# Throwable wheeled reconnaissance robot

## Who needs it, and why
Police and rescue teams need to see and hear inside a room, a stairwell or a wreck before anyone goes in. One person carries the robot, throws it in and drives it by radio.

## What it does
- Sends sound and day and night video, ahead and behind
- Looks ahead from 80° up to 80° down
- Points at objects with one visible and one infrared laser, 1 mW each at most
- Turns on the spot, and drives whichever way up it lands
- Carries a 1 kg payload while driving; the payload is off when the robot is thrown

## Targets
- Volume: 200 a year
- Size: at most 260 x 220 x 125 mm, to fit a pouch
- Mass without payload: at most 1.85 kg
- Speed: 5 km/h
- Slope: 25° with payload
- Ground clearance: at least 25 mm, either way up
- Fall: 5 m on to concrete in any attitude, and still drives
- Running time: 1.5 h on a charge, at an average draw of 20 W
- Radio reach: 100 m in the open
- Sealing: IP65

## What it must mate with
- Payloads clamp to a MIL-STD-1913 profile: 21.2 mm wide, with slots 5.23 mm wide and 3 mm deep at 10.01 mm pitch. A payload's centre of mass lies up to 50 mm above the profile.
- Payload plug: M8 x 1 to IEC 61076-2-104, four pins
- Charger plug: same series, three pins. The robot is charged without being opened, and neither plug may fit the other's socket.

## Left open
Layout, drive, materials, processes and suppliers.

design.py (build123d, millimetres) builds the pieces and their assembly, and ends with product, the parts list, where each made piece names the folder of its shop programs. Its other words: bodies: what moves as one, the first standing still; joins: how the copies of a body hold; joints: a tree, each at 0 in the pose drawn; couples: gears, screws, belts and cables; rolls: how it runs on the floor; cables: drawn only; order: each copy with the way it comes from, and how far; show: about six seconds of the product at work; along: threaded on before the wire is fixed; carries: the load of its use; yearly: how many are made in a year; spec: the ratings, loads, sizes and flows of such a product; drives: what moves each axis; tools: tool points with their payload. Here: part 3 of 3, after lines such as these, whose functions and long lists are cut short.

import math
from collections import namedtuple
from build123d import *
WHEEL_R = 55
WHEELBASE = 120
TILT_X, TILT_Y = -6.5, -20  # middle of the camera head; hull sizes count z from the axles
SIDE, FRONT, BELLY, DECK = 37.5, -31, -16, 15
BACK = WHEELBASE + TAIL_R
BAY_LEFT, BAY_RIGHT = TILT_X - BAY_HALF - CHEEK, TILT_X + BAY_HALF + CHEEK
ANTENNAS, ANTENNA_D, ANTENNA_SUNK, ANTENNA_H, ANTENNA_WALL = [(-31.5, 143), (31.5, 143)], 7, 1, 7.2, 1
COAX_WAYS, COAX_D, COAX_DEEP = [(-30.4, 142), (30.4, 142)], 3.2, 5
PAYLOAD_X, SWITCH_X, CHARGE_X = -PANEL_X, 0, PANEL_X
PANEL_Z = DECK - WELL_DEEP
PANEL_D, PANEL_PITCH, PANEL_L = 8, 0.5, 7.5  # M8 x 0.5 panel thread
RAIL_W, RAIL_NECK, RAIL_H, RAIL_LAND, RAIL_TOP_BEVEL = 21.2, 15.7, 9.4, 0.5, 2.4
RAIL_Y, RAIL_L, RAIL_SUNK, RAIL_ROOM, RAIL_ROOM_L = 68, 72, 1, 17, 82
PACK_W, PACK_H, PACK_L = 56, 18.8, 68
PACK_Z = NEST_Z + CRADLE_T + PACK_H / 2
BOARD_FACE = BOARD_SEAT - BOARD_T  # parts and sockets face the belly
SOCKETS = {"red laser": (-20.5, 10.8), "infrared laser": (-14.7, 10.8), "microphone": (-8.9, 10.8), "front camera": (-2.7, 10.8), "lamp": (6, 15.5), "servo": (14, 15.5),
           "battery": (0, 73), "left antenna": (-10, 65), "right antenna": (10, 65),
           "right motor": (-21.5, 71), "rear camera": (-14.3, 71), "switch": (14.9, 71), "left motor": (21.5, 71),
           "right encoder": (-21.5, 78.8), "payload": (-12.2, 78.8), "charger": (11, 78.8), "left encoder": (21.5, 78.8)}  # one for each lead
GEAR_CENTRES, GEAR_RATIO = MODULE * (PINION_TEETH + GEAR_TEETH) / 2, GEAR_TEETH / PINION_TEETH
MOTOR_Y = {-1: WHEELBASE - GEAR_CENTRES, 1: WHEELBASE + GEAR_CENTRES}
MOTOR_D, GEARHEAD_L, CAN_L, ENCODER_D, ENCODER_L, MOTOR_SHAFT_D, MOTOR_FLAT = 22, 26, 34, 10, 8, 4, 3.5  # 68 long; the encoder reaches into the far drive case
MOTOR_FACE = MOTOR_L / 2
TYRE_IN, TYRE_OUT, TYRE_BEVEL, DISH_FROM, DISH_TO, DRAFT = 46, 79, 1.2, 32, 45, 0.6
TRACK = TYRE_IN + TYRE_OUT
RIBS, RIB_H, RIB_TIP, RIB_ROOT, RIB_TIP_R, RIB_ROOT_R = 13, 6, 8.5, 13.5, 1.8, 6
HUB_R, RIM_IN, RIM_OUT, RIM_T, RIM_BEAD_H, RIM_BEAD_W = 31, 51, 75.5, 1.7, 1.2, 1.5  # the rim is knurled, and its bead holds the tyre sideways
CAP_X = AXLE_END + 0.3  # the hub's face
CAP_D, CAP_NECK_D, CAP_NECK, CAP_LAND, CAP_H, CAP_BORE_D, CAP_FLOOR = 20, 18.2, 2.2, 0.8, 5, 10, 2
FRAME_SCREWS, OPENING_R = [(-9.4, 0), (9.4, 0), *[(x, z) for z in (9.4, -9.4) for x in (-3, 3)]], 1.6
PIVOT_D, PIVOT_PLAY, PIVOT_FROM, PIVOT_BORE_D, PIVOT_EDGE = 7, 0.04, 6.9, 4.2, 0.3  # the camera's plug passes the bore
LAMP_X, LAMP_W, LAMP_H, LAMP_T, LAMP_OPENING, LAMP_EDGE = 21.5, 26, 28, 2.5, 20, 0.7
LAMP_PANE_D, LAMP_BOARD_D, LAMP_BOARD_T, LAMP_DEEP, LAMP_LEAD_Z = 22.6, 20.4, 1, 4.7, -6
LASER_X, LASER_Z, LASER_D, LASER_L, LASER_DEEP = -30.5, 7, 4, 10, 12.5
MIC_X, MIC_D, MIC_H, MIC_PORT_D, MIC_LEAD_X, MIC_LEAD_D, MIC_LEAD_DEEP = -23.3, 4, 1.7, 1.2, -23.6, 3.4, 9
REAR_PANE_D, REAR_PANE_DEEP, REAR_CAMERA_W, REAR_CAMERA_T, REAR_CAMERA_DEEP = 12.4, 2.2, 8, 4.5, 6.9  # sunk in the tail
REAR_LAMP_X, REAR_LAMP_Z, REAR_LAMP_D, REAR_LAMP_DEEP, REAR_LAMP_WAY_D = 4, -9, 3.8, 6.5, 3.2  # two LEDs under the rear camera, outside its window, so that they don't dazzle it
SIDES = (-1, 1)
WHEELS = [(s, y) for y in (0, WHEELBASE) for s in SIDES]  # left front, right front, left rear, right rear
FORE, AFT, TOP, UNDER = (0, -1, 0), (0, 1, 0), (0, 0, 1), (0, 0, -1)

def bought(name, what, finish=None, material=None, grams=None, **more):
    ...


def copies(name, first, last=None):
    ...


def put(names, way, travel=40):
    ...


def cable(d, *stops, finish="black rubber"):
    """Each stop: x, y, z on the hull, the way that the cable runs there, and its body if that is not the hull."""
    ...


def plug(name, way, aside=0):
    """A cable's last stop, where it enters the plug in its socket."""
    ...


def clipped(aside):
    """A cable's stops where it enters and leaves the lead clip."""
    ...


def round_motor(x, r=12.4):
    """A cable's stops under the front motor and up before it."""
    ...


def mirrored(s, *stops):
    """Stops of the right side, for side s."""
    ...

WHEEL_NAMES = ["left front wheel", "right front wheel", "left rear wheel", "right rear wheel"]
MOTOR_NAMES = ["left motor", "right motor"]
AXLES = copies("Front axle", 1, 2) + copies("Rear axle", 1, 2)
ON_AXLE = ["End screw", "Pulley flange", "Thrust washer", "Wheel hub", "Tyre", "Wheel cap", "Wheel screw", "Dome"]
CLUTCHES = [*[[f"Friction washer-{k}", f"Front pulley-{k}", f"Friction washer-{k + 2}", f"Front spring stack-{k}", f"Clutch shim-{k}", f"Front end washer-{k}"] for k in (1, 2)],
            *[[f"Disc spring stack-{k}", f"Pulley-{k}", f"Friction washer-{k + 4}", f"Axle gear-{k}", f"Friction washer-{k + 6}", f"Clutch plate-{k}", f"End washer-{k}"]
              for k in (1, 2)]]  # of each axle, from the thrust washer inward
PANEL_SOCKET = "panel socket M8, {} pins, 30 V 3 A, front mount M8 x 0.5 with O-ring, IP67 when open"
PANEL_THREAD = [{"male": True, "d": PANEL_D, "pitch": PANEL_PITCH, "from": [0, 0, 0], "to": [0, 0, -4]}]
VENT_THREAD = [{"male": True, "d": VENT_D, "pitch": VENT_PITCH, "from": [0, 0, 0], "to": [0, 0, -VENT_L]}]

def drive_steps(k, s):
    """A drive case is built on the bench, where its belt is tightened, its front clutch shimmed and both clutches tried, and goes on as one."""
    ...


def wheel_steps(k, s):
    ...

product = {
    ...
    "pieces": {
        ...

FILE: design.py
        **bought("Antenna", "on-ground ceramic chip antenna 2.4 GHz, 3 x 3 x 4, for metal surfaces, with coaxial lead and plug", "white", "ceramic", 0.4),
        **bought("Battery", "lithium-ion battery, 3 cells 18650 in series, 10.8 V 3.3 Ah 10 A, with protection board and thermistor", "#2c5aa0 plastic", "plastic", 155),
        **bought("Vent", "screw-in vent M10 x 1 with seal and waterproof membrane, IP67", "blackened steel", "stainless steel", 3, threads=VENT_THREAD),
        **bought("Charging socket", PANEL_SOCKET.format(3), "nickel", "brass", 4, threads=PANEL_THREAD),
        **bought("Payload socket", PANEL_SOCKET.format(4), "nickel", "brass", 4, threads=PANEL_THREAD),
        **bought("Power switch", "latching push switch M8 x 0.5 with O-ring, 24 V 0.5 A, IP67", "black", "aluminium", 3, threads=PANEL_THREAD),
        # Every screw goes in with medium thread locker.
        **bought("Case screw", "ISO4762 M3x8 12.9", "blackened steel"), **bought("Case end screw", "ISO4762 M4x10 12.9", "blackened steel"),  # zinc flake; they carry the landings into the hull
        **{name: {"bought": size, "finish": "stainless steel", "material": "stainless steel"} for name, size in {
            "Cover screw": "ISO10642 M3x8", "Rail screw": "ISO7380 M4x10", "Strap screw": "ISO7380 M3x6", "Board screw": "ISO7380 M2.5x5",
            "Frame screw": "ISO4762 M1.6x4", "Servo screw": "ISO7045 M2x5", "Lamp screw": "ISO7045 M2x6", "Bezel screw": "ISO7045 M2x5", "Sleeve screw": "ISO4026 M3x5",
            "Clamp screw": "ISO7380 M4x20", "End screw": "ISO7380 M4x8", "End washer": "ISO7089 M4", "Wheel screw": "ISO7380 M5x10"}.items()},
    },
    "bodies": {
        "hull": ["Hull-1"],
        **{wheel: [AXLES[k], *[f"{name}-{k + 1}" for name in ON_AXLE], *CLUTCHES[k]] for k, wheel in enumerate(WHEEL_NAMES)},
        **{motor: [f"Gearmotor shaft-{k}", f"Pinion-{k}"] for k, motor in enumerate(MOTOR_NAMES, 1)},
        "camera": ["Camera head-1", "Camera-1", "Camera foam-1", "Camera window-1", "Camera frame-1", *copies("Frame screw", 1, len(FRAME_SCREWS)), "Hollow pivot-1",
                   "Drive pivot-1", *copies("Tolerance ring", 1, 2), *copies("Pivot O-ring", 1, 2), "Tilt servo spline-1"],
    },
    "joins": [
        *[[f"Pivot bush-{k}", "Hull-1", "press"] for k in (1, 2)],
        *[[f"Tolerance ring-{k}", name, "press"] for k, pivot in enumerate(("Hollow pivot-1", "Drive pivot-1"), 1) for name in ("Camera head-1", pivot)],
        *[[f"{name}-{k}", "Hull-1", "glue"] for name in ("Module thermal pad", "Driver thermal pad") for k in (1, 2)],  # they cling by their own tack
        *[[f"Antenna cover-{k}", name, "glue"] for k in (1, 2) for name in ("Hull-1", f"Antenna-{k}")],  # all glue on the outside is also the seal
        *[[name, "Hull-1", "glue"] for name in ("Red laser-1", "Infrared laser-1", "Microphone-1", "Laser window-1", "Lamp board-1", "Lamp window-1", "Rear camera-1",
                                                "Rear window-1", *copies("Rear lamp", 1, 2))],
        ["Camera window-1", "Camera head-1", "glue"],
        ["Cover gasket-1", "Bottom cover-1", "glue"],  # self-adhesive on that side
        ["Radio module-1", "Main board-1", "solder"], ["Video module-1", "Main board-1", "solder"],
        *[[f"Gearmotor-{k}", f"Motor clamp-{j}", "clamp"] for k in (1, 2) for j in (1, 2)],
        *[[f"Pinion-{k}", f"Gearmotor shaft-{k}", "glue"] for k in (1, 2)],  # retaining compound; the flat drives
        *[[f"{name}-{k}", seat, "press"] for name in ("Inner axle bush", "Outer axle bush", "Shaft seal")
          for k, seat in enumerate(copies("Eccentric sleeve", 1, 2) + copies("Drive case", 1, 2), 1)],
        *[[f"Tyre-{k}", f"Wheel hub-{k}", "overmould"] for k in range(1, 5)],
        *[[f"Dome-{k}", f"Wheel cap-{k}", "snap"] for k in range(1, 5)],
    ],
    "joints": [
        *[{"name": wheel, "type": "hinge", "on": "hull", "moves": wheel, "at": [s * TRACK / 2, y, WHEEL_R], "axis": [1, 0, 0]}
          for wheel, (s, y) in zip(WHEEL_NAMES, WHEELS)],
        *[{"name": motor, "type": "hinge", "on": "hull", "moves": motor, "at": [s * MOTOR_FACE, MOTOR_Y[s], WHEEL_R], "axis": [1, 0, 0]}
          for motor, s in zip(MOTOR_NAMES, SIDES)],
        {"name": "camera tilt", "type": "hinge", "on": "hull", "moves": "camera", "at": [TILT_X, TILT_Y, WHEEL_R], "axis": [-1, 0, 0], "range": [-90, 90]},
    ],
    "couples": [
        *[{"follows": MOTOR_NAMES[k], "drive": WHEEL_NAMES[k + 2], "ratio": -GEAR_RATIO, "between": [f"Pinion-{k + 1}", f"Axle gear-{k + 1}"]} for k in (0, 1)],
        *[{"follows": WHEEL_NAMES[k], "drive": WHEEL_NAMES[k + 2], "between": [f"Front pulley-{k + 1}", f"Pulley-{k + 1}"], "belt": f"Belt-{k + 1}"} for k in (0, 1)],
    ],
    "drives": [
        *[{"joint": WHEEL_NAMES[k + 1], "by": [f"Gearmotor-{k}", f"Gearmotor shaft-{k}"], "rated": 0.54, "peak": 1, "speed": 1450} for k in (1, 2)],
        {"joint": "camera tilt", "by": ["Tilt servo-1", "Tilt servo spline-1"], "rated": 0.1, "peak": 0.2, "speed": 60},
    ],
    "rolls": {"along": list(FORE), "wheels": [[wheel, f"Tyre-{k}"] for k, wheel in enumerate(WHEEL_NAMES, 1)]},
    "tools": [{"on": "Rail-1", "at": [0, RAIL_Y, WHEEL_R + DECK - RAIL_SUNK + RAIL_H], "payload_kg": 1}],
    "carries": [{"on": ["Rail-1"], "newtons": 10}],
    # Rails: battery 10.8 V, 10 A, through an 8 A fuse (the two motors may draw 2 · 3.56 = 7.1 A) and the main transistor, whose gate the power switch pulls down;
    #        behind a 1.5 A fuse, 5 V, 2 A from the converter and 3.3 V, 0.3 A from the regulator.
    # Left and right gearmotor: a DRV8874 each, limited to 3.56 A, by a lead with two contacts a pole; their encoders: 3.3 V and two inputs, by their own leads.
    # Tilt servo: 5 V and a timer output. Cameras and microphone: 5 V and the video module. Antennas: radio module, coaxial leads.
    # Lamp: battery rail; lasers, and the two rear lamps in series: 5 V; each through a transistor. Payload: battery rail through a diode, and a serial line with resistors and clamps.
    # Lamp, payload, servo, and cameras with lasers and rear lamps each have a resetting fuse under their plug's rating. The charger has a 2 A fuse and reads the pack's thermistor.
    # The power switch cuts every rail. There is no brake: the drivers short the motors, also when the link is lost.
    # Each lead has its own keyed plug, which passes the hole that its part is fitted through. Wires that lie flat side by side are drawn as one.
    # The rear lamps' wires lie beside the rear camera's and share its plug; only the link between the two lamps is drawn by itself.
    # These wires pass the lamps' holes without the plug. Before the motors go in, their contacts are clicked into it and the link is soldered, from the open belly.
    "cables": [
        # The battery's leads lie in a loop on the cradle, in the strap's window, long enough to lower the cover and unplug them.
        *[cable(d, (lane, 72, PACK_Z + PACK_H / 2, (0, -0.8, 0.6)), (lane, 63.5, 3.7, FORE), (lane, 38.5, 3.7, FORE), (0, 38.5 - lane, 3.7, (-1, 0, 0)), (-lane, 38.5, 3.7, AFT),
                (-lane, 52, 3.7, AFT), (pin, SOCKETS["battery"][1] - 4.2, BOARD_FACE - 1, AFT), finish=colour)
          for d, lane, pin, colour in ((1.6, 10.6, -3, "red rubber"), (0.8, 8.5, 1, "white rubber"), (1.6, 6.4, 3, "black rubber"))],
        cable(0.8, (MOTOR_FACE, 100.5, 7, (0.7, -0.4, 0.6)), (30.6, 98.8, 10.9, (-0.6, -0.4, 0.7)), (26.8, 95.5, 9.3, (-0.2, -0.75, -0.6)), (24.5, 86, 5.3, (-0.3, -0.95, 0)),
              (22, 78, 5.3, FORE), plug("left motor", FORE)),
        cable(0.8, (31.6, 103, ENCODER_D / 2 - 0.1, TOP), (31, 101, 11.2, (-0.6, -0.5, 0.6)), (25.8, 95.5, 10.3, (-0.3, -0.85, -0.4)), (22.6, 87, 6.6, (-0.3, -0.95, -0.1)),
              plug("left encoder", FORE)),
        cable(0.8, (-MOTOR_FACE, 131.5, -7, (-0.7, -0.4, -0.6)), (-30.6, 129.6, -10.6, (0.6, -0.4, -0.7)), *clipped(-0.6), (-26.6, 108, -14.3, FORE), (-26.6, 99, -14.3, FORE),
              (-26.6, 91, -3, TOP), (-24.8, 85, 5.3, (0.3, -0.95, 0)), (-22, 78, 5.3, FORE), plug("right motor", FORE)),
        cable(0.8, (-31.7, 134, -4.6, (0, -0.4, -0.9)), (-31.6, 130.9, -8.9, (0.1, -0.45, -0.9)), (-29.5, 129.8, -12.3, (0.9, -0.3, -0.3)), *clipped(0.6), (-25.4, 108, -14.3, FORE),
              (-25.4, 99, -14.3, FORE), (-25.4, 91, -2, TOP), (-23.2, 86, 6.4, (0.4, -0.9, 0)), plug("right encoder", FORE)),
        *[cable(1.6, (x, WHEELBASE, PANEL_Z - PANEL_L, UNDER), (x, 117, -5.5, (0, -0.5, -0.85)), *round_motor(x, 12.2), (x, 85.5, 6, FORE), plug(name, FORE, aside))
          for x, name, aside in ((PAYLOAD_X, "payload", 1.2), (CHARGE_X, "charger", 0))],
        cable(0.8, (SWITCH_X, WHEELBASE, PANEL_Z - PANEL_L, UNDER), (4, 117, -5.5, (0.3, -0.5, -0.8)), *round_motor(8.5), (8.5, 85, 5.2, FORE), (13.3, 78.2, 5.2, (0.55, -0.85, 0)),
              plug("switch", FORE)),
        cable(0.5, (0, BACK - REAR_CAMERA_DEEP, -1.8, (0, -0.9, -0.4)), (0, 146.9, -4.1, (0, -0.35, -0.94)), (-3, MOTOR_Y[1], -11.7, FORE), *round_motor(-8.5), (-8.5, 85, 5.2, FORE),
              (-12.8, 78.2, 5.2, (-0.55, -0.85, 0)), plug("rear camera", FORE)),
        cable(0.5, (-REAR_LAMP_X, BACK - REAR_LAMP_DEEP, REAR_LAMP_Z, FORE), (0, 146, REAR_LAMP_Z, (1, 0, 0)), (REAR_LAMP_X, BACK - REAR_LAMP_DEEP, REAR_LAMP_Z, AFT)),

        *[cable(0.8, *mirrored(s, (*COAX_WAYS[1], DECK - ANTENNA_SUNK, UNDER), (28.4, 139.8, 11.75, (-0.65, -0.75, 0)), (24.5, 130, 11.75, FORE), (24.5, 101, 11.75, FORE),
                               (22.6, 91.5, 9.3, (-0.3, -0.85, -0.45)), (17, 88, 7.6, (-1, -0.1, 0)), (10, 87.5, 7.6, (-1, -0.1, 0)), (6.3, 82, 5.2, (0, -0.95, -0.3)), (7, 74, 4.8, FORE)),
                plug(name, FORE)) for s, name in ((-1, "left antenna"), (1, "right antenna"))],
        cable(0.8, (-29.2, -20, LASER_Z, (0.2, 1, 0)), (-26.5, -8, 5, (0.1, 0.9, -0.3)), (-25, 1, 0.5, (0.4, 0.85, -0.3)), (-21.5, 7.5, 0, (0.4, 0.9, 0.2)), plug("red laser", TOP),
              finish="red rubber"),
        cable(0.8, (-29.2, -20, -LASER_Z, (0.2, 1, 0)), (-26.5, -8, -6, AFT), (-25, 1, -5, (0.5, 0.85, 0.1)), (-17.5, 8, -2, (0.7, 0.5, 0.5)), plug("infrared laser", TOP),
              finish="red rubber"),
        cable(0.7, (MIC_LEAD_X, FRONT + MIC_H, 0, AFT), (MIC_LEAD_X, -25.5, 0, AFT), (-25, -19, -4, (-0.1, 0.85, -0.5)), (-24.6, -2, -7, AFT), (-21, 4.5, -6.5, (0.85, 0.5, 0.1)),
              (-12, 8.5, -2.5, (0.7, 0.4, 0.6)), plug("microphone", TOP)),
        cable(1.1, (-5, -22, 0, (-0.7, 0.7, 0), "camera"), (TILT_X - PIVOT_FROM, TILT_Y, 0, (-1, 0, 0), "camera"), (BAY_LEFT, TILT_Y, 0, (-1, 0, 0)), (-27.3, -15.5, 0, AFT),
              (-26, -2, -2, AFT), (-20, 4, -2.5, (1, 0.25, 0)), (-8, 6.5, -2, (0.85, 0.45, 0.25)), plug("front camera", TOP)),
        cable(1.2, (13.5, -0.7, -2, AFT), (13.8, 7.5, 1.5, (0, 0.5, 0.85)), plug("servo", AFT)),
        cable(1.1, (LAMP_X, FRONT + LAMP_DEEP, LAMP_LEAD_Z, AFT), (20, -10, -6.5, AFT), (12, 3.5, -5, (-0.75, 0.55, 0.35)), (6.5, 8, 1.5, (-0.3, 0.35, 0.9)), plug("lamp", AFT)),
    ],
    "order": [
        {"put": ["Hull-1"]},
        *[{"put": [f"Pivot bush-{k}"], "path": [[-6 * s, 0, 0], [0, -30, 0]]} for k, s in enumerate(SIDES, 1)],
        {"group": "head", "steps": [{"put": ["Camera head-1"]}, *[put(f"{name}-{k}", (s, 0, 0), 15) for name in ("Tolerance ring", "Pivot O-ring") for k, s in enumerate(SIDES, 1)]]},
        put("@head", FORE), put("Hollow pivot-1", (-1, 0, 0)), put("Drive pivot-1", (1, 0, 0), 45),
        *[put(f"{name}-1", FORE, 20) for name in ("Camera", "Camera foam", "Camera window", "Camera frame")],  # the camera's plug is fed out through the pivot
        put(copies("Frame screw", 1, len(FRAME_SCREWS)), FORE, 15),
        {"put": ["Tilt servo-1", "Tilt servo spline-1"], "path": [[2.4, 0, 0], [0, 0, -30]]}, put(copies("Servo screw", 1, 2), UNDER, 30),
        put("Vent-1", (-1, 0, 0), 10), put("Vent-2", (1, 0, 0), 10),
        put(["Red laser-1", "Infrared laser-1", "Microphone-1", "Lamp board-1"], FORE, 20), put(["Laser window-1", "Lamp window-1"], FORE, 10),
        put(["Laser bezel-1", "Lamp frame-1"], FORE, 10), put(copies("Bezel screw", 1, 2) + copies("Lamp screw", 1, 4), FORE, 15),
        put(["Rear camera-1", *copies("Rear lamp", 1, 2)], AFT, 15), put("Rear window-1", AFT, 10), put(["Charging socket-1", "Payload socket-1", "Power switch-1"], TOP, 20),
        put(copies("Antenna", 1, 2), TOP, 15), put(copies("Antenna cover", 1, 2), TOP, 15),  # their leads are laid along the roof before the motors go in
        *[step for k, s in enumerate(SIDES, 1) for step in (
            {"group": f"motor {k}", "steps": [{"put": [f"Gearmotor-{k}", f"Gearmotor shaft-{k}"]}, put(f"Pinion-{k}", (s, 0, 0), 15)]}, put(f"@motor {k}", (s, 0, 0), 80))],
        put(copies("Motor clamp", 1, 2), UNDER, 25), put("Lead clip-1", UNDER, 15), put(copies("Clamp screw", 1, 2), UNDER, 35),
        put(copies("Module thermal pad", 1, 2) + copies("Driver thermal pad", 1, 2), UNDER),
        {"group": "main board", "steps": [{"put": ["Main board-1"]}, put(["Radio module-1", "Video module-1"], TOP, 15)]},
        put("@main board", UNDER), put(copies("Board screw", 1, 6), UNDER),  # then every lead is plugged in from the open belly
        *[step for k, s in enumerate(SIDES, 1) for step in drive_steps(k, s)],
        {"group": "cover", "steps": [{"put": ["Bottom cover-1"]}, put("Cover gasket-1", TOP, 15), put("Battery cradle-1", TOP, 15), put("Battery-1", TOP, 25),
                                     put("Battery cradle-2", TOP, 15), put("Battery strap-1", TOP, 25), put(copies("Strap screw", 1, 4), TOP, 25)]},
        put("@cover", UNDER, 30), put(copies("Cover screw", 1, 8), UNDER, 15),
        put("Rail-1", TOP, 15), put(copies("Rail screw", 1, 2), TOP, 20),
        *[step for k, (s, _) in enumerate(WHEELS, 1) for step in wheel_steps(k, s)],
    ],
    "show": [
        {"move": {"roll": 260}, "seconds": 1.5}, {"light": True, "seconds": 0.4}, {"move": {"camera tilt": 65}, "seconds": 1.1},
        {"move": {"camera tilt": -35}, "seconds": 1.5}, {"move": {"camera tilt": 0, "roll": 0}, "seconds": 1.5},
    ],
    "spec": {"size": [200, 230, 110], "grams": 1850, "volts": 10.8, "watts": 20, "run_hours": 1.5, "ip": 65,
             "loads": [{"on": "Wheel hub-1", "newtons": 200, "way": [1, 0, 0], "at": [-TRACK / 2, 0, WHEEL_R - HUB_R]},  # a hand, sideways on a wheel
                       {"on": "Wheel hub-4", "newtons": 5800, "way": list(TOP), "at": [TRACK / 2, WHEELBASE, WHEEL_R - HUB_R]},  # from 5 m on two tyres or four
                       {"on": "Wheel hub-2", "newtons": 5800, "way": list(AFT), "at": [TRACK / 2, -HUB_R, WHEEL_R]},  # nose first
                       {"on": "Wheel hub-3", "newtons": 4400, "way": [0.707, 0, 0.707], "at": [-TYRE_OUT, WHEELBASE, RIB_H]},  # slanted, on the tread's edge, until the dome lands
                       {"on": "Wheel cap-2", "newtons": 7400, "way": [-1, 0, 0], "at": [CAP_X + CAP_H, 0, WHEEL_R]}]},  # on its side from 5 m: 51 J a dome in 14 mm
}
